# Floor-standing X-ray fluorescence spectrometer with a four-axis sample arm

## Who needs it and why
- Laboratories in cement, mining and metals run energy dispersive X-ray analysis all day and overnight.
- They run and repair the machine themselves. Staff must be able to clean it and swap a failed unit on site with hand tools.

## What it must do
- Measure fluorine to uranium, with the sample spinning.
- Take standard 40 mm sample cells and pressed pellets.
- Hold at least 25 samples, plus one place for an urgent sample.
- Arm payload: 0.5 kg.
- Lose power without dropping the arm or a sample.
- Let staff watch a run, but keep hands away from the moving arm.

## Size and place
- Passes a 900 mm doorway. At most 1,550 mm high closed and 2,200 mm with everything open.
- At most 180 kg.
- Samples are loaded standing, at 850 to 1,050 mm above the floor.
- Laboratory air at 15 to 30 °C, with sample dust.

## Connections
- 220 V, 50 Hz, at most 600 W, by a standard IEC C13 lead.
- The laboratory's vacuum pump stands alongside, with a KF25 flange.
- RJ45 network.

## Safety and rules
- At most 1 µSv/h at 100 mm from any surface that can be reached.
- RoHS applies.

## Making it
- 100 machines a year.
- The maker is a sheet metal and machine shop. Its cabinet-size fabrications can stray by 2 mm, and it works no toxic metal in pure form.

**Design reasoning**

## What the brief asks of the physics

Fluorine's X-rays are too soft to cross air, so the sample is measured in vacuum. A 50 kV, 50 W tube covers the heavy end. Two load cases follow: 0.5 kg at the arm's farthest cup, and air pressure on the chamber's lid.

## Main choices

| Question | Chosen | Rejected, and why |
|---|---|---|
| Side that is measured | From below, face down on the cup's ledge | From above, sample thickness would change the distance |
| What is shielded | The measuring head | Cabinet walls below the deck: 2.5 m² × 34 kg/m² of 3 mm lead = 85 kg, which breaks the mass limit |
| Shield material | 3 mm lead | Steel needs about 18 mm for the same absorption at 50 keV, and four times the mass |
| Elbow drive | Motor in the turret, crank and push rod | Motor at the elbow: 7.4 Nm at the shoulder, against 6.8 Nm |
| Closing the lid | A small actuator lowers it, vacuum seats it | Squeezing the ring takes 340 to 480 N, against the actuator's 100 N |

RoHS exempts lead in radiation shielding. A supplier cuts and folds the five sheets, since the shop may not.

## Twenty-eight cups within reach

Cups stand 7 × 4 at 60 mm pitch. An open finger reaches 30 mm from the tool axis, and the next rim starts at 60 − 23.5 = 36.5 mm. At 50 mm pitch it would start at 26.5 mm, and a finger opening toward it would hit. The farthest cup is 454 mm from the base axis. The urgent place is as far from that axis as the spinner, so one turn of 32° joins them.

## An arm that keeps cups upright

Both links are 220 mm long. Two chains of rods and levers hold the tool upright without a wrist pitch motor. Since the crank carries the forearm's moment into the turret, the shoulder doesn't. With a motor at the elbow it would carry, at the farthest cup, 1.25 kg × 9.81 × 0.38 m = 4.7 Nm for wrist and payload, 1.1 for the motor and 1.6 for the links.

Link masses are estimates. Stops are taken at 0.2 s from full speed.

| Axis | Needs | Has |
|---|---|---|
| Base | 0.34 kg m² × 1.57/0.2 = 2.7 Nm | 6 Nm |
| Shoulder | 1.65 kg × 9.81 × 0.22 = 3.6; 4.4 with upper arm and rods; 4.9 when stopping | 6 Nm |
| Elbow | (1.25 × 0.22 + 0.4 × 0.11) × 9.81 = 3.1; 3.5 when stopping | 6 Nm |
| Roll | about 0.01 Nm | 0.14 Nm |
| Each jaw | guides the cup; grooves carry it | 0.03/0.003/2 = 5 N |

The three large axes share one motor type: 0.4 Nm × 5 × 4 × 0.85 = 6.8 Nm at peak. Belts with 120 N in each strand stay taut to 240 N × 30.6 mm = 7.3 Nm, and load each gearbox shaft with 240 N of its permitted 300. The brakes hold 0.3 × 5 × 4 = 6 Nm. The base bearings stand 90 mm apart, so the loaded arm's 8 Nm puts about 90 N on each. The belt pulls 24 mm below the lower one and adds 240 × 114 / 90 = 304 N there.

Friction won't hold 0.5 kg: two jaws at 5 N and a coefficient of 0.2 carry 2 N of the 4.9 N. The fingers therefore reach 2 mm under the cup's rim, and a spring keeps them there without power.

## A measuring head that can be cleaned

Tube and detector look up at 45°. The spinner's motor stands outside the vacuum, behind a magnetic fluid feedthrough and 2:1 gears. The spinner's gear is 72 mm across and the port 74, so spinner and bearing lift out for cleaning. Its seat opens by 1.8 mm all round to catch a cup that arrives aside.

Lead and cladding rise through the deck to 0.3 mm under the station plate, which covers them. If they ended below the deck, the chamber's top 9 mm would have only aluminium around them.

Air pressure puts π/4 × 0.0835² × 101,000 = 550 N on the lid, enough to compress the 3.5 mm ring to 3 mm. A dovetail keeps the ring when the lid lifts. A 10 g pellet on its 32 mm window would lift at 0.098 N / 8.0 cm² = 120 Pa, so venting passes a 0.5 mm restrictor and air bypasses the bearing. I estimate 25 Pa across the sample, still to be tested.

## A frame that strays by 2 mm

The deck has 2 mm of room all round in its rim. The front skin's M5 bolts float in 9 mm holes. The welded housing's M5 screws have only (6.6 − 5)/2 = 0.8 mm of room; they need such holes too, with washers, which aren't in the model yet. Arm and tray each sit on one dowel in a hole and one in a slot, so dowel spacing may vary.

| Pieces | Material | Process and what it asks |
|---|---|---|
| Frame | S235 | Sawn tube and laser-cut plate, welded; holes for skins, deck and electrical plate drilled afterwards in jigs |
| Skins, housing, hood | DC01, 1.5 mm | Laser, bend, roll; edges brushed in the flat |
| Deck, tray | 6061 | Laser-cut; pockets milled |
| Panes | Acrylic, 4 mm | Laser-cut; oversize stud holes |
| Arm links, turret, chamber | 6061 | Milled; each piece's bearing seats bored in one set-up. The arm's outer edges are chamfered by 0.5 mm and its others deburred, since square ones can cut whoever cleans or lifts it out |
| Rods, levers | 6061, 4 mm | Laser-cut; seats reamed or broached |
| Shoulder, crank and elbow shafts | C45 | Turned |
| Turret's side covers, wrist cover | PA12 | Printed from powder; no mould for 100 sets |
| Cups | 304 | Turned from tube |
| Station plate, lid | S235, 11SMnPb30 | Milled, turned; steel closes the shield above |

Motors, belts, bearings, guides, tube, detector, valves and most electrics are bought.

## Cables that twist instead of dragging

The arm's cables rise through the hollow base spindle between two split glands. Over 720 mm they take the base's ±110° as twist, about 150° a metre. The wrist cable runs inside the links, apart from a bow at the elbow, to a plug on the forearm. Only the sliding cover needs a cable chain.

## Assembly and service

Weld and coat the frame, then fit electrics, deck and measuring head. The arm is built and tried on a bench, lowered through the deck on to its dowels and held by four M6 screws. Tray, housing, hood and skins follow. For repair the arm, folded forward, leaves the same way, and its plugs pass the split glands. Side panels lift off too. They are no part of the shield, but they do guard the base drive, so a coded switch behind each, in the hood switch's circuit, stops the arm.

The open hood's handle stands at about 1,940 mm, too high for short users. So that nobody climbs to close it, a pull strap hangs from the hood's right side down to about 1,470 mm. There it can't hang over the stop button.

## Check against the brief

| Target | Verdict |
|---|---|
| 25 samples and one urgent | Met: 28 and 1 |
| 40 mm cells and pellets | Met for pellets and for cells less than 25 mm tall: the bore is 40.3 mm, and the closed lid stands 25 mm over the cup's ledge. Missed for taller cells: does the buyer use any? They would need a hollow lid with more lift, a shroud whose front edge passes over them and, for the tallest, longer grooves in the fingers |
| Fluorine to uranium, spinning | To be tested on standards |
| 0.5 kg payload | Met at rest: 6.8 Nm against 4.4. In motion the shoulder's motor must give 4.9/(5 × 4 × 0.85) = 0.29 Nm at 200 rpm, to be read off its torque curve, since 0.4 Nm is what it holds |
| Power loss | Brakes hold 6 Nm against 4.4; grip to be tested |
| Watch, but keep hands out | Watching met: tinted panes. Hands not yet: the hood switch stops the arm in 0.2 s, in which a hand at 1.6 m/s covers 320 mm, and the front cups stand 85 mm behind the hood's front. The hood needs a lock that holds until the arm stands still. Below the deck, locked or screwed panels guard the base drive, and a switch behind each side panel stops the arm too |
| 900 mm doorway | Met: 808 mm over the locks |
| Height 1,550 / 2,200 mm | Met: 1,400 / about 1,945 mm |
| 180 kg | About 150 kg estimated; to be weighed |
| Loading height | Met: deck at 940 mm |
| 600 W | Met: (288 + 96 + 65 W)/0.85 = 530 W with every motor at peak |
| Mains, pump, network | Met: C14 inlet, KF25, RJ45 |
| 30 °C air | To be tested: the tube runs an estimated 14 K over cabinet air and cuts out at 55 °C, which leaves 11 K for the cabinet |
| Sample dust | Missed in the cabinet: its air intake has no filter. It needs one, and the fans' flow through it must be worked out against those 11 K |
| 1 µSv/h | About 0.3 estimated behind the lead; to be surveyed |
| RoHS | Lead shield exempt; the leaded steel and brass rely on alloy exemptions, to be confirmed |
| On-site repair | To be tried with hand tools |
| All day and overnight | Not shown: at the wrist a 6 mm cable flexes to a radius of 23 mm between the cups. Its maker must confirm the bending life, or the loop must grow |

Weak spots, still open:
- The survey starts at the joint of 0.3 mm between lead and station plate, where chamber wall and deck are aluminium. Over 1 µSv/h, lead must close it.
- The springs press the lid down with only 26 N before the pump takes over, so first sealing needs a trial. If it leaks, stiffer springs must follow, within the actuator's 100 N.
- The base joint has no hard stop; encoder and controller alone limit the twist. A stop just past ±110° must be added.

The model that follows doesn't have the lid, shroud and finger grooves for taller cells yet; they wait for the buyer's answer.

design.py (build123d, millimetres) builds the pieces and their assembly, and ends with product, the parts list, where each made piece names the folder of its shop programs. Its other words: bodies: what moves as one, the first standing still; joins: how the copies of a body hold; joints: a tree, each at 0 in the pose drawn; stops: copies that meet at the end of a range; loops: pins that close a linkage; couples: gears, screws, belts and cables; followers: pushed along until they touch; springs: their two ends; cables: drawn only; order: each copy with the way it comes from, and how far; show: about six seconds of the product at work; yearly: how many are made in a year; spec: the ratings, loads, sizes and flows of such a product; drives: what moves each axis; tools: tool points with their payload. Part 1 of 6:

FILE: design.py
"""Floor-standing energy dispersive X-ray fluorescence spectrometer with a four-axis sample arm."""
from functools import cache
from math import acos, atan2, cos, degrees, hypot, pi, radians, sin, sqrt, tan

from build123d import *


# ---- Cabinet
HALF_W, HALF_D, CORNER_R, SKIN = 400, 350, 80, 1.5
INSET, BAND = 8, 2                                  # plinth and rim stand behind the skin
EDGE_BREAK = 0.3                                    # the cut edges of skins, bands, deck, housing and hood are brushed to this radius in the flat
PLINTH_Z, SKIN_Z, RIM_Z, DECK_Z, TOP_Z = 20, 60, 905, 940, 1393
STRAY = 2                                           # of the welded frame: its holes are drilled after welding, and all that is bolted to it has so much room
SKIN_TOP = RIM_Z - STRAY - 1
DECK_T, BASE_T, RIM_W = 8, 3, 22
FRONT_SEAM, REAR_SEAM = -180, 280
BACK_Y = HALF_D - SKIN
POST, RAIL_H, TUBE_WALL, TUBE_R = 40, 30, 3, 5      # welded frame
FRAME_X, FRONT_RAIL_Y = 365, -250
FRONT_POST_Y, REAR_POST_Y = FRONT_SEAM + POST / 2, BACK_Y - POST / 2
TOP_RAIL_Z, LOW_RAIL_Z = DECK_Z - DECK_T - RAIL_H / 2, SKIN_Z - BASE_T - RAIL_H / 2
FOOT_X, RIVET_NUT = 315, 7                          # levelling feet, and the hole for an M5 rivet nut
PORTAL_X, PORTAL_Y, PORTAL_W, PORTAL, PORTAL_WALL, PORTAL_R, PORTAL_TOP = 380, 250, 20, 30, 2, 3, TOP_Z - SKIN - 2 * STRAY
SKIN_BOLT_Z, PLATE_SCREW_Z, REAR_SCREW_Z = (100, 680, 860), (170, 610), (120, 480, 840)
SKIN_BOLT_HOLE, SKIN_BOLT_WAY, SKIN_WASHER_T = 5 + 2 * STRAY, 16, 2       # the front skin's bolts float in the posts, under heavy washers
DECK_SCREW_X, DECK_SCREW_Y = 355, (-220, 20, 225)
BUTTON_Z, BUTTON_PITCH, BUTTON_HOLE = 852, 52, 22.3  # IEC 60947-5-1 panel hole
PANEL_Y, PANEL_PIN_X, PANEL_PIN_Y, LOCK_Z = (FRONT_SEAM + REAR_SEAM) / 2, 382, 150, 855
CATCH_Z = 820                                       # a magnet holds each side panel while it is unlocked
PANEL_SWITCH_Z = 740                                # safety switches behind the left and the right side panel
FAN_X, FAN_Z, FAN_PITCH = (-130, 130), 740, 105     # 120 mm fans and all else on the rear panel
INLET, REAR_EARTH, DATA_SOCKET, KEY_SWITCH, PUMP_PORT = (-260, 150), (-312, 150), (-260, 240), (-260, 330), (270, 560)
PLATE_Y, PLATE_T, PLATE_Z = FRONT_SEAM + POST, 2, (140, 640)   # electrics
DIN_Z, DIN_SCREW_X = (520, 270), (-322, -2, 322)
GENERATOR, GENERATOR_HOLES = (150, 150), [(x, y) for x in (-100, 100) for y in (-50, 50)]
FRAME_EARTHS, FRONT_EARTH, SIDE_EARTH = [(-300, 220 - 20 * k) for k in range(6)], (-FRAME_X, 128), (-17, 0)   # one stud for each earth wire

# ---- Housing and hood; the hood's own origin lies on its hinge line
SLOPE, SLOPE_Y, RETURN, SILL = 58, 102, 22, 26
HEADER, GUSSET, GUSSET_X = 28, 112, 300
HINGE_Y, KNUCKLE_R, HINGE_X, HINGE_L, HINGE_HOLE = 100, 3.5, (-290, 0, 290), 70, (18, 22)
HINGE_Z, HOOD_OPEN, HOOD_GAP = TOP_Z + KNUCKLE_R, 100, 4
BUFFER, BUFFER_D, BUFFER_TIP_D = 6, 16, 13.4        # two rubber buffers stop the falling hood before its tag meets the safety switch
HOOD_TOP, HOOD_LOW, HOOD_FRONT = -KNUCKLE_R, DECK_Z + BUFFER - HINGE_Z, -HALF_D - HINGE_Y
PANE, LAP, STRIP_W, STRIP_T, SEAM_ROD = 4, 8, 22, 3, 6
STRIP_LONG, STRIP_MID, STRIP_SHORT = 610, 320, 220
EDGE = 13                                           # from a window's edge to the studs of its strip
CHEEK_WINDOW = dict(rear=198, low=985, high=1352, margin=40)
HOOD_WINDOW = dict(front=-338, low=-432, high=-42, margin=28)
TOP_WINDOW_X, TOP_WINDOW_Y, FRONT_WINDOW_X, FRONT_WINDOW_Z = 338, (-78, -352), 250, -404
HANDLE_PITCH, HANDLE_Z = 90, HOOD_LOW + 22
STRAP_L, STRAP_T, STRAP_SEAT = 350, 1.5, (-358, -425)   # pull strap on the hood's right side
STRUT_X, STRUT_SEAT, STRUT_U, STRUT_EAR, STRUT_TUBE, STRUT_EYE = 364, 50, 265, 26, 185, 10
HOUSING_SCREWS = [(s * 380, y) for s in (-1, 1) for y in (-10, 150)] + [(x, 337) for x in (-250, 60)]

# ---- Tray and cups
CUP_D, CUP_RIM, CUP_H, CUP_PITCH, COLUMNS, ROWS = 43, 47, 22, 60, 7, 4
TRAY, TRAY_T, POCKET_FLOOR = (-60, -175), 5, 1.5
TRAY_SCREWS, TRAY_DOWELS = [(x, y) for x in (-150, 150) for y in (-60, 60)], [(-150, 0), (150, 0)]
DOWEL_HOLE, DOWEL_SLOT, DOWEL_SLOT_DEPTH = 4.05, 5, 5   # tray and arm each stand on one dowel in a hole and one in a slot
URGENT_TURN = -32                                   # the 29th place, as far from J1 as the spinner

# ---- Arm: x forward, y to its left, z up, from the shoulder axis
ARM_EDGE = 0.5                                      # chamfer on the outer edges of its milled pieces
J1, J1_POSE, J2_POSE = (-72, 146), 59, -15          # degrees from the front, and from upright
SHOULDER_X, SHOULDER_Z, UPPER_L, FORE_L, TOOL_X, TIP_Z = 15, 123, 220, 220, 58, -178
BASE_W, BASE_H, BASE_SCREW, J1_LENGTH, J1_OD, J1_PCD, SPINDLE_PCD = 160, 10, 70, 100, 70, 61, 37
RECESS = 2                                          # pilot of the J1 housing; all below the deck
J1_LOW = RECESS - J1_LENGTH
TURRET_LOW, TURRET_REAR, TURRET_BOX, DOME_R, CHIN_R, WALL = -110, -118, 12, 38, 28, 10
GAP_Y, CHEEK_Y, COVER_Y, COVER_WALL = 27, 37, 67, 2
J1_CENTRES, BELT_CENTRES, BELT_PITCH, SMALL_TEETH, LARGE_TEETH = 66.5, 96.27, 3, 16, 64     # belts of 261 and 318 mm
BELT_W, TEETH_Z, SMALL_SET_Z = 15, (1.5, 17.5), 21  # from the wall that carries the drive
J1_MOTOR_ANGLE, J2_MOTOR_ANGLE, J3_MOTOR_ANGLE, GEARBOX_PCD = 225, 234, 196.5, 32
GEARBOX_L, MOTOR_L, BRAKE_L = 28, 40, 28            # a NEMA 17 of 0.4 Nm with its gearbox and brake
TAKE_UP, MOTOR_WALL, PILOT_DEPTH = 1, 4, 2.2        # each motor slides so far either way to tension its belt
ENCODER_X, ENCODER_Y, ENCODER_T, ENCODER_HEIGHTS, ENCODER_LEAD_R = 40, 10, 6, (30, 20, 20), 56   # an absolute encoder on each joint
GLAND_H, GLAND_SCREWS = 150, [(64, -14), (64, 14)]  # cable relief on the cabinet's floor, under the spindle
GLAND_D, GLAND_THREAD, GLAND_L = 25, 7, 22          # M25 x 1.5; a second gland in the turret's floor holds the other end of the twist
ARM_CABLES = {"shoulder": ((0, 5), 5), "elbow": ((0, -5), 5), "board": ((-5, 0), 3.5), "wrist": ((5, 0), 6)}   # place in the spindle and diameter
FLOOR_SCREW_X, FLOOR_DOWEL_X, CHIN_SCREW_Z = (-104, -24, 2), (-92, -11), (-40, -76)
COVER_SCREWS, COVER_NOTCH, CABLE_HOLE = [(-106, 2.5), (-104, -86), (26, -66)], (TURRET_REAR - 1, -52), (-4, -43)
BOARD, BOARD_SIZE, BOARD_HOLES = (-6, -73), (48, 40), [(x, y) for x in (-20, 20) for y in (-16, 16)]
BOARD_T, MAIN_PLUG, ENCODER_PLUGS = 1.6, (-8, -11), [(8, 10), (-8, 10)]
UPPER_Y, FORK_Y, UPPER_R, HEAD_R, WEB, WEB_Z, HUB_PCD = 20, 14, 20, 33, (50, 158), -15, 30
FORE_Y, FORE_R, TIP_R, CRANK_R, CRANK_Y = 12, 21, 15, 60, 4
CLIP_X, CLIP_Y, CLIP_H, FORE_CLIP_X, FORE_SLOT, PLUG_X, PLUG_H = (60, 100), 8.5, 5, 76, (86, 122), (128, 178), 7.5   # the wrist cable's way, and its plug on the forearm
LEVEL_ARM, FORE_ARM = (-45, 28), (-12, -36)         # the two levelling parallelograms; the far one
LINK_T, SHIM, PIVOT_L, SQUARE, SQUARE_HOLE, LEVER_WASHER_T = 4, 1, 6, 7.92, 8, 1.6
FLANGE, END_PLAY, SLIP = 1.1, 0.5, 0.01             # F688 and F6801: in each clamped pair the near bearing is pressed and locates; the far one slides in its seat, its flange clear
RING_IN = 5 - FLANGE                                # how far such a bearing reaches into its seat
NEAR_LEVER_Y, FAR_LEVER_Y = -UPPER_Y - FLANGE - SHIM, GAP_Y
WRIST_Y, WRIST_X, WRIST_TOP, WRIST_BASE, BACK_X = 24, (16, 82), 14, (-72, -56), (17, 24)
WRIST_LOOP = 72                                     # the top of the cable's loop over the wrist
WRIST_POSTS, MOTOR_DECK, MOTOR_DECK_T, WRIST_MOTOR_L = [(x, y) for x in (30, 74) for y in (-17, 17)], -36, 3, 44
FINE, ROLL_TEETH, ROLL_PINION, JAW_MODULE, JAW_PINION = 0.5, 75, 15, 0.3, 20   # gripper gearing
ROLL_CENTRES = FINE * (ROLL_TEETH + ROLL_PINION) / 2
HEAD_D, HEAD_LOW, CHANNEL_Y, CHANNEL_H, KEEPER_T, KEEPER_SCREW = 38, -104, 12.5, 6, 1.5, 15.5
JAW_X, JAW_STROKE, LUG_Y, FINGER_T, FINGER_TOP, FINGER_SCREW_Z = 11, 13, 8.5, 6, -113, (-117, -123)
GRIP_Y, SPRING_X, SPRING_Z = 9, 14, -117            # the fingers bear on the cup so far either side; their closing spring

# ---- Measuring station, from the spin axis at deck level; what lies below the deck
STATION, STATION_T, STATION_X, STATION_Y = (228, 112), 12, (-90, 65), (-92, 193)
CHAMBER_X, CHAMBER_Y, CHAMBER_LOW, SAMPLE_Z, PORT_FACE, BEAM_X = (-85, 60), 85, -94, -14, 72, 4
SPIN_MODULE, SPIN_TEETH, SPIN_PINION, GEAR_Z = 1, 70, 35, (-11, -5)
PINION_X, SEAL_X = -SPIN_MODULE * (SPIN_TEETH + SPIN_PINION) / 2, -17.5
CHAMBER_SCREWS = [(x, y) for x in (-72, 40) for y in (-72, 72)]
STATION_SCREWS = [(x, y) for x in (-74, 36) for y in (106, 168)]
CHAMBER_DOWELS, STATION_DOWELS = [(-56, -72), (24, 72)], [(x, 143) for x in (-74, 36)]
PORT_D, SEAT_R, SEAT_LEAD, SEAT_ANGLE, LID_GROOVE = 74, 21.75, 5, 20, 2.5
LID_SEAL_D, LID_SEAL_CORD, DOVETAIL_W, DOVETAIL_MOUTH, DOVETAIL_H, DOVETAIL_ANGLE, DOVETAIL_ENTRY = 80, 3.5, 6, 3.1, 3, 60, 6.5
BYPASSES, BYPASS_D, BYPASS_LOW = [(-26, s * 22) for s in (-1, 1)], 16, -32
FILTER_R, FILTERS, TUBE_PLATE_T = 24, 7, 10         # the shutter, an open window and five foils
WHEEL_X = BEAM_X - FILTER_R
TUBE_PLATE_SCREWS, FLANGE_SCREW = [(x, t) for x in (-58, 22) for t in (-32, 32)], 34
VALVE_PORT, GAUGE_PORT, LEAD = (-21, -56), (21, -56), 3
SHIELD_SCREWS, FACE_SHIELD_SCREWS = [(-58, -28), (58, -28), (0, -82)], [(-68, 0), (44, 0)]
REAR_SHIELD_SCREWS, BOTTOM_SHIELD_SCREWS = [(-76, 0), (44, 0)], [(-20, 0), (38, 0)]
SHIELD_TOP, SHIELD_REACH = -0.3, 48        # the sheets end just under the station plate;         # the sloping sheets and the tube plate reach 7 past the chamber's bottom, over the edges of its lead
TUBE_PLATE_X, TUBE_PLATE_TOP = (-66, 30), -40
FIN_R, FIN_T, FIN_Z, THERMAL_PAD = 42, 1.5, range(76, 170, 6), (30, 0, 66)
COVER_TRAVEL, LID_LIFT, LID_D, LID_T, GUIDE_X = 120, 4, 100, 16.5, 30
RAIL_X, CARRIAGE_Y, CARRIAGE_L, RAIL_SCREW_Y = 56, 45, 40, (35, 75, 115, 135)
BRIDGE_Z, BRIDGE_T, RISER_W, SCREW_X, SCREW_Z, NUT_Y = 33.5, 6, 25, 80, 19, 50
SHROUD_X, SHROUD_Y, SHROUD_Z = (-94, 104), (-54, 70), (14, 66)
SHROUD_POSTS = [(x, y) for x in (-62, 62) for y in (-34, 12)]
COVER_MOTOR_Y, MOTOR_BLOCK_T, END_BLOCK_Y, JOURNAL = 198, 12, -87, 5
CHAIN_X, CHAIN_W, CHAIN_H, CHAIN_R = -79.5, 15, 10, 18                    # the cable chain runs under the shroud, 5.5 from its wall
CHAIN_BOW_Y, CHAIN_FIXED_Y, CHAIN_MOVING_Y = 95, 173, 36                  # the bow's centre when the cover is open; the end links on the plate and on the bridge
END_LINK_L, END_LINK_FLOOR, END_LINK_HOLES, CHAIN_LEADS = 20, 2.5, (4.5, 11.5), {"actuator": (-2.3, 3), "switches": (2.3, 3.5)}   # place in the chain and diameter
FLOAT_L, ACTUATOR_FLANGE, ACTUATOR_L = 12, 1.5, 24
SAFETY_X, SAFETY_Y, LID_SWITCH, LID_SENSOR = 112, (-28, 36), (-20, -28), (20, -28)
HOOD_SWITCH, TAG_T, DECK_CABLE_HOLE = (280, -329.5), 2, (124, 290)
TUBE_FAN, TUBE_FAN_SCREWS = (-60, 143, -165), [(-45, 123), (-45, 163)]            # cooling of the tube

X, Y, Z = Vector(1, 0, 0), Vector(0, 1, 0), Vector(0, 0, 1)
LOW, HIGH = (Align.CENTER, Align.CENTER, Align.MIN), (Align.CENTER, Align.CENTER, Align.MAX)
PITCH = {2: 0.4, 2.5: 0.45, 3: 0.5, 4: 0.7, 5: 0.8, 6: 1, 8: 1.25, 12: 1.75}
CLEAR = {2: 2.4, 2.5: 2.9, 3: 3.4, 4: 4.5, 5: 5.5, 6: 6.6}
LEAD_IN, PRESS, SIDES = 0.3, 0.015, (-1, 1)         # a ring that is pressed sits so much tight


# ==== Sketches and features

def at(origin, up=Z, x=None):
    """A place whose z points along up."""
    up = Vector(up)
    return Location(Plane(origin=origin, z_dir=up, x_dir=x or (Y if abs(up.normalized().X) > 0.9 else X - up * (up.X / up.length ** 2))))


def polar(r, angle):
    return r * cos(radians(angle)), r * sin(radians(angle))


def ring_of(pcd, count, start=45):
    return [polar(pcd / 2, start + k * 360 / count) for k in range(count)]


def shifted(points, by):
    return [(x + by[0], y + by[1]) for x, y in points]


def on_z(points, z):
    return [(x, y, z) for x, y in points]


def on_y(points, y):
    return [(x, y, z) for x, z in points]


def on_x(points, x):
    return [(x, y, z) for y, z in points]


def closed(runs):
    """The face within a loop of points and three-point arcs."""
    edges = []
    for run, after in zip(runs, runs[1:] + runs[:1]):
        if len(run) == 3:
            edges.append(Edge.make_three_point_arc(*run))
        if (after[0] - run[-1]).length > 1e-6:
            edges.append(Edge.make_line(run[-1], after[0]))
    face = Face(Wire(edges))
    return face if face.normal_at().Z > 0 else -face


def outline(*corners):
    """A polygon through (x, y) or (x, y, corner radius)."""
    points, runs = [Vector(*c[:2]) for c in corners], []
    for k, (corner, p) in enumerate(zip(corners, points)):
        if len(corner) < 3 or not corner[2]:
            runs.append([p])
            continue
        a, b = (points[k - 1] - p).normalized(), (points[(k + 1) % len(points)] - p).normalized()
        half, r = acos(a.dot(b)) / 2, corner[2]
        runs.append([p + a * (r / tan(half)), p + (a + b).normalized() * (r / sin(half) - r), p + b * (r / tan(half))])
    return closed(runs)


def around(*circles):
    """The outline that runs anticlockwise round circles (x, y, r); a negative r is a hollow."""
    normals = [atan2(b[1] - a[1], b[0] - a[0]) - acos((a[2] - b[2]) / hypot(b[0] - a[0], b[1] - a[1])) for a, b in zip(circles, circles[1:] + circles[:1])]
    runs = []
    for k, (x, y, r) in enumerate(circles):
        sweep = (normals[k] - normals[k - 1]) % (2 * pi) - (2 * pi if r < 0 else 0)
        runs.append([Vector(x + r * cos(normals[k - 1] + f * sweep), y + r * sin(normals[k - 1] + f * sweep)) for f in ((0, 0.5, 1) if r else (0,))])
    return closed(runs)


def panel(x0, x1, y0, y1, r=0):
    return outline((x0, y0, r), (x1, y0, r), (x1, y1, r), (x0, y1, r))


def square(side, r):
    return panel(-side / 2, side / 2, -side / 2, side / 2, r)


def folded(t, *path):
    """The section of a bent sheet: one face runs through (x, y, inside radius), and the metal lies on its left."""
    points = [Vector(*c[:2]) for c in path]
    ways = [(b - a).normalized() for a, b in zip(points, points[1:])]
    one, other = [], []
    for corner, p, a, b in zip(path, points, ways[:1] + ways, ways + ways[-1:]):
        q, r, left = p + Z.cross(a + b) * (t / (1 + a.dot(b))), corner[2] if len(corner) > 2 else 0, a.cross(b).Z > 0
        one.append((p.X, p.Y, r and r + t * left))
        other.append((q.X, q.Y, r and r + t * (not left)))
    return outline(*one, *other[::-1])


def gear(module, teeth, backlash=0.06):
    """Involute teeth of 20 degrees, one of them on +x."""
    r = module * teeth / 2
    base, root, tip = r * cos(radians(20)), r - 1.25 * module, r + module
    involute = lambda radius: sqrt(max(radius / base, 1) ** 2 - 1) - acos(min(base / radius, 1))
    half = lambda radius: degrees((pi * module / 2 - backlash) / (2 * r) + involute(r) - involute(radius))
    flank, runs = [max(root, base), (max(root, base) + tip) / 2, tip], []
    for k in range(teeth):
        rise, fall = ([Vector(*polar(q, k * 360 / teeth + side * half(q))) for q in flank] for side in (-1, 1))
        feet = [[Vector(*polar(root, k * 360 / teeth + side * half(root)))] for side in (-1, 1)]
        runs += [feet[0], rise, fall[::-1], feet[1]] if root < base else [rise, fall[::-1]]
    return closed(runs)


def along_z(sketch, z0, z1, mode=Mode.ADD):
    extrude(Plane.XY.offset(z0) * sketch, amount=z1 - z0, dir=Z, mode=mode)


def along_y(sketch, y0, y1, mode=Mode.ADD):
    """The sketch's x and y are x and z."""
    extrude(Plane.XZ.offset(-y0) * sketch, amount=y1 - y0, dir=Y, mode=mode)


def along_x(sketch, x0, x1, mode=Mode.ADD):
    """The sketch's x and y are y and z."""
    extrude(Plane.YZ.offset(x0) * sketch, amount=x1 - x0, dir=X, mode=mode)


def turn(*profile, place=Location(), mode=Mode.ADD):
    """Revolves (radius, z) about z."""
    revolve(place * (Plane.XZ * outline(*profile)), Axis.Z.located(place), mode=mode)


def block(x0, x1, y0, y1, z0, z1, mode=Mode.ADD):
    with Locations((x0, y0, z0)):
        Box(x1 - x0, y1 - y0, z1 - z0, align=Align.MIN, mode=mode)


def ease(piece, axis, *ends):
    """Chamfers the outer edges of an arm piece at these ends of the axis, or at both; it comes before the cuts."""
    faces = piece.faces().sort_by(axis)
    chamfer([edge for end in (ends or (0, -1)) for edge in faces[end].edges()], ARM_EDGE)


def boss(points, out, d, height):
    with Locations(*[at(p, out) for p in points]):
        Cylinder(d / 2, height, align=LOW)


def drill(points, out, d, depth):
    """Holes into the face that looks along out."""
    with Locations(*[at(p, out) for p in points]):
        Cylinder(d / 2, depth, align=HIGH, mode=Mode.SUBTRACT)


def countersink(points, out, d, mouth):
    with Locations(*[at(p, out) for p in points]):
        Cone(d / 2, mouth / 2, (mouth - d) / 2, align=HIGH, mode=Mode.SUBTRACT)


def bore(points, out, d, depth, both=False):
    """A seat with a lead-in at its mouth, or at both."""
    drill(points, out, d, depth)
    countersink(points, out, d, d + 2 * LEAD_IN)
    if both:
        countersink([Vector(p) - out * depth for p in points], -out, d, d + 2 * LEAD_IN)


def sunk(points, out, m, depth):
    """Clearance holes for ISO 10642 screws."""
    drill(points, out, CLEAR[m], depth)
    countersink(points, out, CLEAR[m], 2.24 * m)


def tap(points, out, m, depth):
    """Blind threads; the core hole runs on for three pitches."""
    drill(points, out, m, depth)
    drill(points, out, round(m - PITCH[m], 2), depth + round(3 * PITCH[m], 1))


def lip(start, end, out, inward, width, t=SKIN):
    """A square flange, bent at one thickness, whose bend begins on the outer face between start and end."""
    run = Vector(end) - Vector(start)
    section = Plane(origin=start, x_dir=out, z_dir=out.cross(inward)) * folded(t, (-1, 0), (2 * t, 0, t), (2 * t, width))
    extrude(section, amount=run.length, dir=run.normalized())


def hexagon(across):
    return outline(*ring_of(across / cos(pi / 6), 6, 0))


def sketch_of(outer, *holes):
    return Face(outer.outer_wire(), [h.outer_wire() for h in holes])


CUT = Mode.SUBTRACT


# ==== Frame

def tube_section(w, h, wall=TUBE_WALL, r=TUBE_R):
    return sketch_of(panel(-w / 2, w / 2, -h / 2, h / 2, r), panel(wall - w / 2, w / 2 - wall, wall - h / 2, h / 2 - wall, r - wall))


def plan(inset, rear=BACK_Y, rear_r=0):
    """The cabinet's outline from above, so far inside the skin."""
    x, y, r = HALF_W - inset, inset - HALF_D, CORNER_R - inset
    return outline((-x, y, r), (x, y, r), (x, rear, rear_r), (-x, rear, rear_r))


def wrap(inset, t, rear, front=-HALF_D):
    """A sheet of thickness t that runs round the front and both sides."""
    x, y, r = HALF_W - inset, front + inset, CORNER_R - inset - t
    return folded(t, (-x, rear), (-x, y, r), (x, y, r), (x, rear))


POST_L = TOP_RAIL_Z - RAIL_H / 2 - SKIN_Z
SIDE_RAIL_Y = (FRONT_RAIL_Y - POST / 2, BACK_Y)
CROSS_RAIL_X = FRAME_X - POST / 2
PANEL_PINS = [(s * PANEL_PIN_X, PANEL_Y + k * PANEL_PIN_Y) for s in SIDES for k in SIDES]


def make_front_post():
    with BuildPart() as post:
        along_z(tube_section(POST, POST), 0, POST_L)
        drill([(0, -POST / 2, z - SKIN_Z) for z in SKIN_BOLT_Z], -Y, SKIN_BOLT_HOLE, TUBE_WALL)
        drill([(0, POST / 2, z - SKIN_Z) for z in SKIN_BOLT_Z], Y, SKIN_BOLT_WAY, TUBE_WALL)   # bolt and washer go in here, and clamp the front wall only
        drill([(0, POST / 2, z - SKIN_Z) for z in PLATE_SCREW_Z], Y, RIVET_NUT, TUBE_WALL)
        drill([(POST / 2, 0, CATCH_Z - SKIN_Z)], X, 5, POST)                                # both walls are tapped, so that it serves on either side
        drill([(POST / 2, 0, PANEL_SWITCH_Z - SKIN_Z)], X, 13, POST)                        # the panel switch passes both walls, with a nut on either side
    return post.part


def make_rear_post():
    with BuildPart() as post:
        along_z(tube_section(POST, POST), 0, POST_L)
        drill([(0, POST / 2, z - SKIN_Z) for z in REAR_SCREW_Z], Y, RIVET_NUT, TUBE_WALL)
    return post.part


def make_low_side_rail():
    with BuildPart() as rail:
        along_y(tube_section(POST, RAIL_H), *SIDE_RAIL_Y)
    return rail.part


def make_top_side_rail():
    with BuildPart() as rail:
        along_y(tube_section(POST, RAIL_H), *SIDE_RAIL_Y)
        drill([(DECK_SCREW_X - FRAME_X, y, RAIL_H / 2) for y in DECK_SCREW_Y], Z, RIVET_NUT, TUBE_WALL)
    return rail.part


def make_left_side_rail():
    with BuildPart() as rail:
        add(make_top_side_rail())
        mirror(about=Plane.YZ, mode=Mode.REPLACE)
    return rail.part


def make_top_cross_rail():
    with BuildPart() as rail:
        along_x(tube_section(POST, RAIL_H), -CROSS_RAIL_X, CROSS_RAIL_X)
    return rail.part


def make_foot_rail():
    with BuildPart() as rail:
        along_x(tube_section(POST, RAIL_H), -CROSS_RAIL_X, CROSS_RAIL_X)
        drill([(s * FOOT_X, 0, -RAIL_H / 2) for s in (-1, 1)], -Z, 13.5, TUBE_WALL)
    return rail.part


def make_base_plate():
    with BuildPart() as plate:
        along_z(plan(INSET + BAND), 0, BASE_T)
        drill(on_z(shifted(GENERATOR_HOLES, GENERATOR) + shifted(GLAND_SCREWS, J1), BASE_T), Z, RIVET_NUT, BASE_T)
        drill(on_z(PANEL_PINS, BASE_T), Z, 6, BASE_T)
        drill(on_z(FRAME_EARTHS, BASE_T), Z, 4, BASE_T)
    return plate.part


def make_plinth_band():
    with BuildPart() as band:
        along_z(wrap(INSET, BAND, BACK_Y), 0, SKIN_Z - PLINTH_Z)
    return band.part


def make_rim_band():
    with BuildPart() as band:
        along_z(wrap(INSET, BAND, BACK_Y), 0, DECK_Z - RIM_Z)
    return band.part


DECK_INSET, DECK_REAR = INSET + BAND + RIM_W, BACK_Y - 24.5


def make_rim_ring():
    with BuildPart() as rim:
        along_z(sketch_of(plan(INSET + BAND), plan(DECK_INSET, DECK_REAR, 30)), -DECK_T, 0)
        drill(on_z(HOUSING_SCREWS, 0), Z, 5, DECK_T)
        drill(on_z([HOOD_SWITCH], 0), Z, 12, DECK_T)                 # M12 x 1 for the hood switch
    return rim.part


def make_portal_post():
    with BuildPart() as post:
        along_z(tube_section(PORTAL_W, PORTAL, PORTAL_WALL, PORTAL_R), 0, PORTAL_TOP - PORTAL - DECK_Z)
    return post.part


def make_portal_beam():
    with BuildPart() as beam:
        along_x(tube_section(PORTAL, PORTAL, PORTAL_WALL, PORTAL_R), -PORTAL_X - PORTAL_W / 2, PORTAL_X + PORTAL_W / 2)
    return beam.part


# ==== Skins

def make_front_skin():
    with BuildPart() as skin:
        along_z(wrap(0, SKIN, FRONT_SEAM - 2 * SKIN), SKIN_Z, SKIN_TOP)
        for s in (-1, 1):
            lip((s * HALF_W, FRONT_SEAM - 2 * SKIN, SKIN_Z + 2), (s * HALF_W, FRONT_SEAM - 2 * SKIN, SKIN_TOP - 5), Y, -X * s, 50)
        drill([(s * FRAME_X, FRONT_SEAM, z) for s in (-1, 1) for z in SKIN_BOLT_Z], Y, 6.4, SKIN)      # clinch nuts and earth stud
        drill(on_y([FRONT_EARTH], FRONT_SEAM), Y, 4, SKIN)
        drill([(0, -HALF_D, BUTTON_Z - k * BUTTON_PITCH) for k in range(5)], -Y, BUTTON_HOLE, SKIN)
    return skin.part


def make_skin_ledge():
    with BuildPart() as ledge:
        along_z(wrap(SKIN, 12, FRONT_SEAM - 4), 0, SKIN)
    return ledge.part


def make_side_panel():
    """Its outer face is x = 0. It stands on two pins, swings in under the rim against a magnet, and is locked there."""
    half, bend, top = (REAR_SEAM - FRONT_SEAM) / 2 - 1.5 - 2 * SKIN, 2 * SKIN, SKIN_TOP
    with BuildPart() as door:
        along_x(panel(-half, half, SKIN_Z + bend, top - bend), -SKIN, 0)
        for s in (-1, 1):
            lip((0, s * half, SKIN_Z + 5), (0, s * half, top - 9), Y * s, -X, 14)
        lip((0, 2 - half, top - bend), (0, half - 2, top - bend), Z, -X, INSET + BAND - 0.3)
        lip((0, 45 - half, SKIN_Z + bend), (0, half - 45, SKIN_Z + bend), -Z, -X, 26)
        drill([(PANEL_PIN_X - HALF_W, s * PANEL_PIN_Y, SKIN_Z) for s in (-1, 1)], -Z, 6.5, SKIN)
        drill(on_z([SIDE_EARTH], SKIN_Z), -Z, 4, SKIN)
        drill([(0, 0, LOCK_Z)], X, 19.2, SKIN)
    return door.part


FAN_HOLES = [(x + a * FAN_PITCH / 2, FAN_Z + b * FAN_PITCH / 2) for x in FAN_X for a in (-1, 1) for b in (-1, 1)]
INLET_HOLES = [(INLET[0] + s * 20, INLET[1]) for s in (-1, 1)]


def make_rear_panel():
    with BuildPart() as rear:
        along_z(folded(SKIN, (HALF_W, REAR_SEAM), (HALF_W, HALF_D, SKIN), (-HALF_W, HALF_D, SKIN), (-HALF_W, REAR_SEAM)), SKIN_Z, SKIN_TOP)
        with BuildSketch(Plane.XZ.offset(-HALF_D)):
            for x in FAN_X:                                          # fan grilles and air intake
                for k in range(-5, 6):
                    with Locations((x, FAN_Z + 10 * k)):
                        SlotOverall(round(2 * sqrt(57 ** 2 - (10 * k) ** 2)), 6)
            with Locations((30, 170)), GridLocations(120, 14, 3, 6):
                SlotOverall(100, 6)
            with Locations(INLET):                                   # IEC 60320 C14 inlet with switch
                RectangleRounded(28, 48, 2)
        extrude(amount=SKIN, mode=CUT)
        drill([(s * FRAME_X, HALF_D, z) for s in (-1, 1) for z in REAR_SCREW_Z], Y, 6.6, SKIN)
        drill(on_y(FAN_HOLES, HALF_D), Y, CLEAR[4], SKIN)
        drill(on_y(INLET_HOLES, HALF_D), Y, CLEAR[3], SKIN)
        drill(on_y([REAR_EARTH], HALF_D), Y, 4, SKIN)
        drill(on_y([DATA_SOCKET, KEY_SWITCH, PUMP_PORT], HALF_D), Y, BUTTON_HOLE, SKIN)
    return rear.part


def make_electrical_plate():
    with BuildPart() as plate:
        along_y(panel(-FRAME_X - 18, FRAME_X + 18, *PLATE_Z, 5), 0, PLATE_T)
        drill([(s * FRAME_X, PLATE_T, z) for s in (-1, 1) for z in PLATE_SCREW_Z], Y, 6.6, PLATE_T)
        drill([(x, PLATE_T, z) for x in DIN_SCREW_X for z in DIN_Z], Y, RIVET_NUT, PLATE_T)
    return plate.part


# ==== Deck, tray and cups

def j1_drive_outline(grow=0):
    """Round the base joint's housing and its motor, all under the base plate."""
    x, y = polar(J1_CENTRES, J1_MOTOR_ANGLE)
    return around((0, 0, 42 + grow), *[(x + a, y + b, 8 + grow) for a, b in ((-17, 17), (-17, -17), (17, -17))])


BASE_SCREWS, BASE_DOWELS = ring_of(2 * BASE_SCREW, 4, 0), [(s * 60, -s * 60) for s in SIDES]
SAFETY_SWITCHES = shifted([(SAFETY_X, y) for y in (*SAFETY_Y, SAFETY_Y[1] + COVER_TRAVEL)], STATION)
SWITCH_SCREWS = [(x, y + s * 12) for x, y in SAFETY_SWITCHES for s in (-1, 1)]
HANGER_SCREWS = shifted(TUBE_FAN_SCREWS, STATION)
BLOCK_SCREWS, MOTOR_BLOCK_HOLES = shifted([(SCREW_X + s * 8, END_BLOCK_Y + 5) for s in SIDES], STATION), [(s * 8, 4.5 - MOTOR_BLOCK_T) for s in SIDES]
MOTOR_BLOCK_SCREWS = shifted(shifted(MOTOR_BLOCK_HOLES, (SCREW_X, COVER_MOTOR_Y)), STATION)
DECK_SCREWS = [(s * DECK_SCREW_X, y) for s in (-1, 1) for y in DECK_SCREW_Y]


def make_deck():
    with BuildPart() as deck:
        along_z(plan(DECK_INSET + STRAY, DECK_REAR - STRAY, 30 - STRAY), -DECK_T, 0)
        room = LEAD + SKIN + 1                                                   # the shield rises through the deck
        along_z(Pos(*STATION) * panel(CHAMBER_X[0] - room, CHAMBER_X[1] + room, -CHAMBER_Y - room, CHAMBER_Y + room, 2), -DECK_T, 0, CUT)
        along_z(Pos(*J1) * j1_drive_outline(2), -DECK_T, 0, CUT)                 # the whole arm lifts out through it
        sunk(on_z(DECK_SCREWS, 0), Z, 5, DECK_T)
        drill(on_z(shifted(BASE_SCREWS, J1), 0), Z, CLEAR[6], DECK_T)
        drill(on_z(shifted(STATION_SCREWS, STATION) + shifted(TRAY_SCREWS, TRAY), 0), Z, 5, DECK_T)
        drill(on_z(SWITCH_SCREWS + MOTOR_BLOCK_SCREWS, 0), Z, 3, DECK_T)
        drill(on_z(HANGER_SCREWS, 0), Z, 5, DECK_T)
        drill(on_z(BLOCK_SCREWS, 0), Z, CLEAR[4], DECK_T)
        bore(on_z(shifted(BASE_DOWELS, J1) + shifted(TRAY_DOWELS, TRAY) + shifted(STATION_DOWELS, STATION), 0), Z, 4, DECK_T)
        drill(on_z(SAFETY_SWITCHES, 0), Z, 6.5, DECK_T)
        drill(on_z([DECK_CABLE_HOLE], 0), Z, 16, DECK_T)
    return deck.part


POCKETS = [((i - (COLUMNS - 1) / 2) * CUP_PITCH, (j - (ROWS - 1) / 2) * CUP_PITCH) for j in range(ROWS) for i in range(COLUMNS)]
STATION_R, STATION_ANGLE = hypot(STATION[0] - J1[0], STATION[1] - J1[1]), degrees(atan2(STATION[1] - J1[1], STATION[0] - J1[0]))
URGENT = shifted([polar(STATION_R, STATION_ANGLE + URGENT_TURN)], (J1[0] - TRAY[0], J1[1] - TRAY[1]))[0]


def dowel_slot(dowels, grow=0):
    """Round the second dowel, and pointing at the first: it only keeps the piece from turning, so their distance may stray."""
    (x0, y0), (x, y), half, r = *dowels, DOWEL_SLOT / 2 + grow, DOWEL_HOLE / 2 + grow
    return Pos(x, y) * Rot(0, 0, degrees(atan2(y - y0, x - x0))) * panel(-half, half, -r, r, r)


def make_tray():
    x, y = COLUMNS * CUP_PITCH / 2 - 8, ROWS * CUP_PITCH / 2 - 8
    with BuildPart() as tray:
        along_z(around((-x, -y, 10), (x, -y, 10), (x + 20, y - 22, -10), (*URGENT, 30), (x - 28, y + 20, -10), (-x, y, 10)), 0, TRAY_T)
        drill(on_z(POCKETS + [URGENT], TRAY_T), Z, CUP_D + 1, TRAY_T - POCKET_FLOOR)
        countersink(on_z(POCKETS + [URGENT], TRAY_T), Z, CUP_D + 1, CUP_D + 3)
        drill(on_z(POCKETS + [URGENT], TRAY_T), Z, 36, TRAY_T)
        sunk(on_z(TRAY_SCREWS, TRAY_T), Z, 5, TRAY_T)
        drill(on_z(TRAY_DOWELS[:1], TRAY_T), Z, DOWEL_HOLE, TRAY_T)
        along_z(dowel_slot(TRAY_DOWELS), 0, TRAY_T, CUT)
    return tray.part


def make_cup():
    """Takes a 40 mm sample cell or pellet, face down on a 32 mm window."""
    r, rim, cell = CUP_D / 2, CUP_RIM / 2, 20.15
    with BuildPart() as cup:
        turn((16, 0), (r - 0.5, 0), (r, 0.5), (r, CUP_H - 2.5), (rim, CUP_H - 2.5), (rim, CUP_H - 0.3), (rim - 0.3, CUP_H), (cell + 0.8, CUP_H), (cell, CUP_H - 0.8), (cell, 1, 0.4), (16, 1))
    return cup.part


# ==== Housing, hood and glazing

DOWN_SLOPE, OFF_SLOPE = Vector(0, -cos(radians(SLOPE)), -sin(radians(SLOPE))), Vector(0, -sin(radians(SLOPE)), cos(radians(SLOPE)))
HOOD_ORIGIN, INNER_X, CEILING = Vector(0, HINGE_Y, HINGE_Z), HALF_W - SKIN, HOOD_TOP - SKIN


def slope_y(z, off=0):
    """Where the housing's sloping face, moved forward by off, passes this height."""
    return SLOPE_Y - (TOP_Z - z) / tan(radians(SLOPE)) - off / sin(radians(SLOPE))


def hood_y(z, off=0):
    return slope_y(z + HINGE_Z, HOOD_GAP + off) - HINGE_Y


def cheek_window(grow=0):
    w = CHEEK_WINDOW
    low, high, rear, off = w["low"] - grow, w["high"] + grow, w["rear"] + grow, grow - w["margin"]
    return outline((slope_y(low, off), low, 16 + grow), (rear, low, 16 + grow), (rear, high, 25 + grow), (slope_y(high, off), high, 40 + grow))


def hood_window(grow=0):
    w = HOOD_WINDOW
    low, high, front, off = w["low"] - grow, w["high"] + grow, w["front"] - grow, w["margin"] - grow
    return outline((front, low, 14 + grow), (hood_y(low, off), low, 20 + grow), (hood_y(high, off), high, 14 + grow), (front, high, 20 + grow))


def tab(length, point, inward, away):
    return length, at(point, inward, away.cross(inward))


# Each pane reaches under its black strips with tabs that hang on the strips' studs; the tabs
CHEEK_TABS = [tab(STRIP_MID, (0, slope_y(1165, EDGE - CHEEK_WINDOW["margin"]), 1165), -X, OFF_SLOPE), tab(STRIP_MID, (0, CHEEK_WINDOW["rear"] + EDGE, 1170), -X, Y),
              tab(STRIP_SHORT, (0, 50, CHEEK_WINDOW["low"] - EDGE), -X, -Z)]
SIDE_TABS = [tab(STRIP_MID, (0, hood_y(-250, HOOD_WINDOW["margin"] - EDGE), -250), -X, -OFF_SLOPE), tab(STRIP_SHORT, (0, -180, HOOD_WINDOW["high"] + EDGE), -X, Z)]
FRONT_TABS = [tab(STRIP_MID, (s * (FRONT_WINDOW_X + EDGE), 0, -215), Y, X * s) for s in SIDES]
TOP_TABS = [tab(STRIP_LONG, (0, TOP_WINDOW_Y[0] + EDGE, 0), -Z, Y), *[tab(STRIP_SHORT, (s * (TOP_WINDOW_X + EDGE), -215, 0), -Z, X * s) for s in SIDES]]
BRACKET_T, ROOF_STUDS, HOOD_STUDS = 3, [(15.5, y) for y in (-9, 9)], [(15.5, y) for y in (-40, 40)]
ROOF_BRACKETS = [at(Vector(s * (STRUT_X - STRUT_EYE / 2), SLOPE_Y, TOP_Z) + DOWN_SLOPE * STRUT_SEAT, OFF_SLOPE, -X * s) for s in SIDES]
HOOD_BRACKETS = [at((s * (STRUT_X + STRUT_EYE / 2), -STRUT_U, CEILING), -Z, X * s) for s in SIDES]


def strip_studs(length):
    return [-length / 2 + 50, 0, length / 2 - 50] if length == STRIP_LONG else [-length / 2 + 40, length / 2 - 40]


def studs_of(tabs, shift=(0, 0, 0)):
    return [(Pos(Vector(shift)) * place * Pos(x, 0, 0)).position for length, place in tabs for x in strip_studs(length)]


def bracket_studs(brackets, studs):
    return [(place * Pos(*p)).position for place in brackets for p in studs]


def make_right_cheek():
    bend, low = 2 * SKIN, DECK_Z + 2 * SKIN
    with BuildPart() as cheek:
        along_x(sketch_of(outline((slope_y(low, -bend), low), (HALF_D, low), (HALF_D, TOP_Z), (slope_y(TOP_Z, -bend), TOP_Z)), cheek_window()), HALF_W - SKIN, HALF_W)
        lip(*[(HALF_W, slope_y(z, -bend), z) for z in (low + 1, TOP_Z - 5)], OFF_SLOPE, -X, RETURN)
        lip((HALF_W, slope_y(low) + 45, low), (HALF_W, PORTAL_Y - 22, low), -Z, -X, 30)
        drill([(x, y, DECK_Z) for x, y in HOUSING_SCREWS if x > GUSSET_X], -Z, 6.6, SKIN)
        drill(studs_of(CHEEK_TABS, X * HALF_W), X, 4, SKIN)
    return cheek.part


def make_left_cheek():
    with BuildPart() as cheek:
        add(make_right_cheek())
        mirror(about=Plane.YZ, mode=Mode.REPLACE)
    return cheek.part


HINGE_HOLES = [x + s * HINGE_HOLE[0] for x in HINGE_X for s in (-1, 1)]
SLOPE_FACE = Plane(origin=(0, SLOPE_Y, TOP_Z), x_dir=X, z_dir=OFF_SLOPE)


def make_roof():
    """Back wall, roof and the sloping header with its two gussets."""
    inner, edge, end = HALF_W - SKIN, HALF_W - RETURN, Vector(0, SLOPE_Y, TOP_Z) + DOWN_SLOPE * GUSSET
    with BuildPart() as roof:
        along_x(folded(SKIN, (HALF_D - 22, DECK_Z), (HALF_D, DECK_Z, SKIN), (HALF_D, TOP_Z, SKIN), (SLOPE_Y, TOP_Z, SKIN), (end.Y, end.Z)), -inner, inner)
        extrude(SLOPE_FACE * outline((-edge + 4, -GUSSET), (edge - 4, -GUSSET), (GUSSET_X, -HEADER, 5), (-GUSSET_X, -HEADER, 5)), amount=SKIN, both=True, mode=CUT)
        for x0, x1 in ((-inner, -edge), (edge, inner)):
            block(x0, x1, end.Y - 1, SLOPE_Y + 2 * SKIN * tan(radians(SLOPE / 2)), end.Z - 2, TOP_Z, CUT)
        block(STATION[0] + SCREW_X - 25, STATION[0] + SCREW_X + 25, HALF_D - 23, HALF_D, DECK_Z, DECK_Z + 2 * SKIN + 1, CUT)      # room for the cover's motor
        drill([(x, HINGE_Y + HINGE_HOLE[1], TOP_Z) for x in HINGE_HOLES], Z, CLEAR[4], SKIN)
        drill([(x, y, DECK_Z) for x, y in HOUSING_SCREWS if abs(x) < GUSSET_X], -Z, 6.6, SKIN)
        drill(bracket_studs(ROOF_BRACKETS, ROOF_STUDS), OFF_SLOPE, CLEAR[4], SKIN)
    return roof.part


def make_strut_plate():
    """Welded behind the right gusset, and turned over behind the left: it takes the strut's 310 N into the cheek and the roof"""
    studs = [SLOPE_FACE.to_local_coords(p) for p in bracket_studs(ROOF_BRACKETS[1:], ROOF_STUDS)]
    x, top = HALF_W - 2 * SKIN, -6
    with BuildPart() as plate:
        along_z(outline((GUSSET_X + 4, top, 2), (GUSSET_X + 4, -HEADER, 2), (HALF_W - RETURN, 2 - GUSSET, 2), (x, 2 - GUSSET, 2), (x, top, 2)), -BRACKET_T / 2, BRACKET_T / 2)
        drill([(p.X, p.Y, BRACKET_T / 2) for p in studs], Z, 4, BRACKET_T)
    return plate.part


def make_hood_wrap():
    bend = 2 * SKIN
    with BuildPart() as hood:
        along_z(wrap(0, SKIN, 0, HOOD_FRONT), HOOD_LOW, HOOD_TOP)
        along_x(outline((hood_y(HOOD_LOW, bend), HOOD_LOW), (10, HOOD_LOW), (10, HOOD_TOP), (hood_y(HOOD_TOP, bend), HOOD_TOP)), -HALF_W, HALF_W, CUT)
        along_x(hood_window(), -HALF_W, HALF_W, CUT)
        along_y(outline((-FRONT_WINDOW_X, FRONT_WINDOW_Z, 25), (FRONT_WINDOW_X, FRONT_WINDOW_Z, 25), (FRONT_WINDOW_X, 0), (-FRONT_WINDOW_X, 0)), HOOD_FRONT, HOOD_FRONT + SKIN, CUT)
        for s in (-1, 1):
            lip(*[(s * HALF_W, hood_y(z, bend), z) for z in (HOOD_LOW + 4, HOOD_TOP - 4)], -OFF_SLOPE, -X * s, RETURN)
            drill(studs_of(SIDE_TABS, X * s * HALF_W), X * s, 4, SKIN)
        drill(studs_of(FRONT_TABS, Y * HOOD_FRONT), -Y, 4, SKIN)
        drill([(s * HANDLE_PITCH / 2, HOOD_FRONT, HANDLE_Z) for s in (-1, 1)], -Y, CLEAR[5], SKIN)
        drill([(HALF_W, *STRAP_SEAT)], X, CLEAR[4], SKIN)
    return hood.part


def make_hood_top():
    x, front, (rear, step) = HALF_W - SKIN, HOOD_FRONT + SKIN, TOP_WINDOW_Y
    right = [(TOP_WINDOW_X, rear, 15), (TOP_WINDOW_X, step, 4), (FRONT_WINDOW_X, step, 4), (FRONT_WINDOW_X, front), (x, front, CORNER_R - SKIN), (x, -KNUCKLE_R)]
    with BuildPart() as top:
        along_z(outline(*right, *[(-c[0], *c[1:]) for c in right[::-1]]), HOOD_TOP - SKIN, HOOD_TOP)
        drill([(x, -HINGE_HOLE[1], HOOD_TOP) for x in HINGE_HOLES], Z, CLEAR[4], SKIN)
        drill(studs_of(TOP_TABS, Z * CEILING) + bracket_studs(HOOD_BRACKETS, HOOD_STUDS), -Z, 4, SKIN)
    return top.part


def make_hood_sill():
    with BuildPart() as sill:
        along_z(wrap(SKIN, SILL - SKIN, hood_y(HOOD_LOW, 3), HOOD_FRONT), 0, SKIN)
        drill([(s * HANDLE_PITCH / 2, HOOD_FRONT + SILL - 9, SKIN) for s in SIDES], Z, 8, SKIN)     # under the handle's screws
    return sill.part


def hang(tabs):
    for length, place in tabs:
        extrude(place * panel(-length / 2, length / 2, -STRIP_W / 2, STRIP_W / 2, 2), amount=PANE)
        with Locations(place), Locations(*[(x, 0) for x in strip_studs(length)]):
            Cylinder(3, PANE, align=LOW, mode=CUT)


def make_cheek_pane():
    with BuildPart() as pane:
        along_x(cheek_window(LAP), -PANE, 0)
        hang(CHEEK_TABS)
    return pane.part


def make_hood_side_pane():
    with BuildPart() as pane:
        along_x(hood_window(LAP), -PANE, 0)
        hang(SIDE_TABS)
    return pane.part


def make_top_pane():
    with BuildPart() as pane:
        along_z(panel(-TOP_WINDOW_X - LAP, TOP_WINDOW_X + LAP, HOOD_FRONT + SKIN + PANE, TOP_WINDOW_Y[0] + LAP, 16), -PANE, 0)
        hang(TOP_TABS)
    return pane.part


def make_front_pane():
    x, low, high = FRONT_WINDOW_X + LAP, FRONT_WINDOW_Z - LAP, CEILING
    with BuildPart() as pane:
        along_y(outline((-x, low, 30), (x, low, 30), (x, high), (-x, high)), 0, PANE)
        hang(FRONT_TABS)
    return pane.part


def make_seam_rod():
    """Cemented into the corner where top pane and front pane are butted and cemented, so that the front pane carries the other's edge."""
    with BuildPart() as corner:
        block(-FRONT_WINDOW_X, FRONT_WINDOW_X, 0, SEAM_ROD, -SEAM_ROD, 0)
    return corner.part


def glazing_strip(length):
    with BuildPart() as strip:
        block(-length / 2, length / 2, -STRIP_W / 2, STRIP_W / 2, 0, STRIP_T)
        drill([(x, 0, STRIP_T) for x in strip_studs(length)], Z, CLEAR[4], STRIP_T)
    return strip.part


def make_long_strip():
    return glazing_strip(STRIP_LONG)


def make_middle_strip():
    return glazing_strip(STRIP_MID)

def make_short_strip():
    return glazing_strip(STRIP_SHORT)


def strut_bracket(studs):
    """The strut's eye bears on the face x = 0."""
    half, top = studs[1][1] + 11, STRUT_EAR + 9
    with BuildPart() as bracket:
        along_y(folded(BRACKET_T, (0, top), (0, 0, BRACKET_T), (23, 0)), -half, half)
        along_x(outline((-half, 0), (half, 0), (half, 14), (9, top, 6), (-9, top, 6), (-half, 14)), 0, 23, Mode.INTERSECT)
        drill(on_z(studs, BRACKET_T), Z, CLEAR[4], BRACKET_T)
        drill([(0, 0, STRUT_EAR)], -X, 6, BRACKET_T)
    return bracket.part


def make_roof_bracket():
    return strut_bracket(ROOF_STUDS)


def make_hood_bracket():
    return strut_bracket(HOOD_STUDS)


# ==== Arm: base joint, about its own axis from deck level

def make_arm_base():
    with BuildPart() as base:
        along_z(panel(-BASE_W / 2, BASE_W / 2, -BASE_W / 2, BASE_W / 2, 12), 0, BASE_H)
        ease(base, Axis.Z)
        drill([(0, 0, BASE_H)], Z, 48.5, BASE_H)
        bore([(0, 0, 0)], -Z, J1_OD + 0.05, RECESS)
        sunk(on_z(ring_of(J1_PCD, 4), BASE_H), Z, 4, BASE_H)
        drill(on_z(BASE_SCREWS, BASE_H), Z, 6, BASE_H)                        # screwed from below, where the turret hides none
        bore(on_z(BASE_DOWELS[:1], 0), -Z, DOWEL_HOLE, BASE_H)
        along_z(dowel_slot(BASE_DOWELS), 0, DOWEL_SLOT_DEPTH, CUT)
        extrude(dowel_slot(BASE_DOWELS, LEAD_IN), amount=LEAD_IN, dir=Z, taper=45, mode=CUT)
    return base.part


def make_j1_housing():
    r = J1_OD / 2
    with BuildPart() as housing:
        turn((24.25, J1_LOW), (r - 0.5, J1_LOW), (r, J1_LOW + 0.5), (r, RECESS - 0.5), (r - 0.5, RECESS), (26.5, RECESS), (26, RECESS - 0.5), (26, J1_LOW + 3), (24.25, J1_LOW + 3))
        tap(on_z(ring_of(J1_PCD, 4), RECESS), Z, 4, 10)
        tap(on_z(ring_of(J1_PCD, 4), J1_LOW), -Z, 4, 10)
    return housing.part


def bearing_spacer(inner, outer):
    length = J1_LENGTH - 3 - 2 * 7
    with BuildPart() as spacer:
        turn((inner + 0.3, 0), (outer - 0.3, 0), (outer, 0.3), (outer, length - 0.3), (outer - 0.3, length), (inner + 0.3, length), (inner, length - 0.3), (inner, 0.3))
    return spacer.part


def make_j1_outer_spacer():
    return bearing_spacer(23.9, 25.95)


def make_j1_inner_spacer():
    return bearing_spacer(20.05, 22.1)


J1_PLATE_LOW = J1_LOW + RECESS - WALL
J1_NUT_Z, SPINDLE_TOP = J1_PLATE_LOW - TEETH_Z[1], SHOULDER_Z + TURRET_LOW
RING_Z = J1_NUT_Z - 10


def make_j1_spindle():
    """Hollow for the cables, with both mouths chamfered; at its foot M40 x 1.5 for the KM8 lock nut, and a spigot for the encoder's ring."""
    low, pilot = RING_Z - 2, SPINDLE_TOP + 2
    with BuildPart() as spindle:
        turn((12, low + 1), (13, low), (13.68, low), (13.98, low + 0.3), (13.98, RING_Z), (19, RING_Z), (20, RING_Z + 1), (20, RECESS), (22, RECESS), (22, RECESS + 1), (23, RECESS + 2), (23, SPINDLE_TOP),
             (13.98, SPINDLE_TOP), (13.98, pilot - 0.5), (13.48, pilot), (13, pilot), (12, pilot - 1))
        tap(on_z(ring_of(SPINDLE_PCD, 4), SPINDLE_TOP), Z, 4, 7.5)
    return spindle.part


def motor_seat(place, along):
    """Slots in a wall for the gearbox behind it, its pilot, its shaft and its four screws; along is the way of its belt."""
    for points, width, top in (([(0, 0)], 43, -MOTOR_WALL), ([(0, 0)], 22.1, PILOT_DEPTH - MOTOR_WALL), ([(0, 0)], 10, 0), (ring_of(GEARBOX_PCD, 4), 3.5, 0)):
        slot, out = panel(-width / 2 - TAKE_UP, width / 2 + TAKE_UP, -width / 2, width / 2, width / 2), Plane(place).z_dir
        for x, y in points:
            extrude(at((place * Pos(x, y, -WALL)).position, out, along) * slot, amount=WALL + top, dir=out, mode=CUT)


def encoder_posts(motor_angle):
    """Inside the belt's loop, between the joint and its motor."""
    return shifted([polar(s * ENCODER_Y, motor_angle + 90) for s in SIDES], polar(ENCODER_X, motor_angle))


J1_MOTOR, J1_BELT_WAY = at((*polar(J1_CENTRES, J1_MOTOR_ANGLE), J1_PLATE_LOW), -Z), Vector(*polar(1, J1_MOTOR_ANGLE))


def make_j1_motor_plate():
    top = J1_PLATE_LOW + WALL
    with BuildPart() as plate:
        along_z(j1_drive_outline(), J1_PLATE_LOW, top)
        ease(plate, Axis.Z)
        drill([(0, 0, top)], Z, 48.5, WALL)
        bore([(0, 0, top)], Z, J1_OD + 0.05, RECESS)
        sunk(on_z(ring_of(J1_PCD, 4), J1_PLATE_LOW), -Z, 4, WALL)
        motor_seat(J1_MOTOR, J1_BELT_WAY)
        drill(on_z(encoder_posts(J1_MOTOR_ANGLE), top), Z, 3, WALL)
    return plate.part


def make_gland_bracket():
    """Stands on the cabinet's floor and holds the arm's cables, so that they twist in the 720 mm up to the turret's gland: 150 degrees a metre at the ends of the base's range."""
    with BuildPart() as bracket:
        along_y(folded(PLATE_T, (76, PLATE_T), (46, PLATE_T, PLATE_T), (46, GLAND_H, PLATE_T), (-26, GLAND_H)), -26, 26)
        drill(on_z(GLAND_SCREWS, PLATE_T), Z, CLEAR[5], PLATE_T)
        drill([(0, 0, GLAND_H)], Z, GLAND_D + 0.3, PLATE_T)
    return bracket.part


# ==== Arm: turret

J2_MOTOR, J3_MOTOR = polar(BELT_CENTRES, J2_MOTOR_ANGLE), polar(BELT_CENTRES, J3_MOTOR_ANGLE)
CHIN_X, FLOOR_Z = DOME_R - CHIN_R, TURRET_LOW + WALL
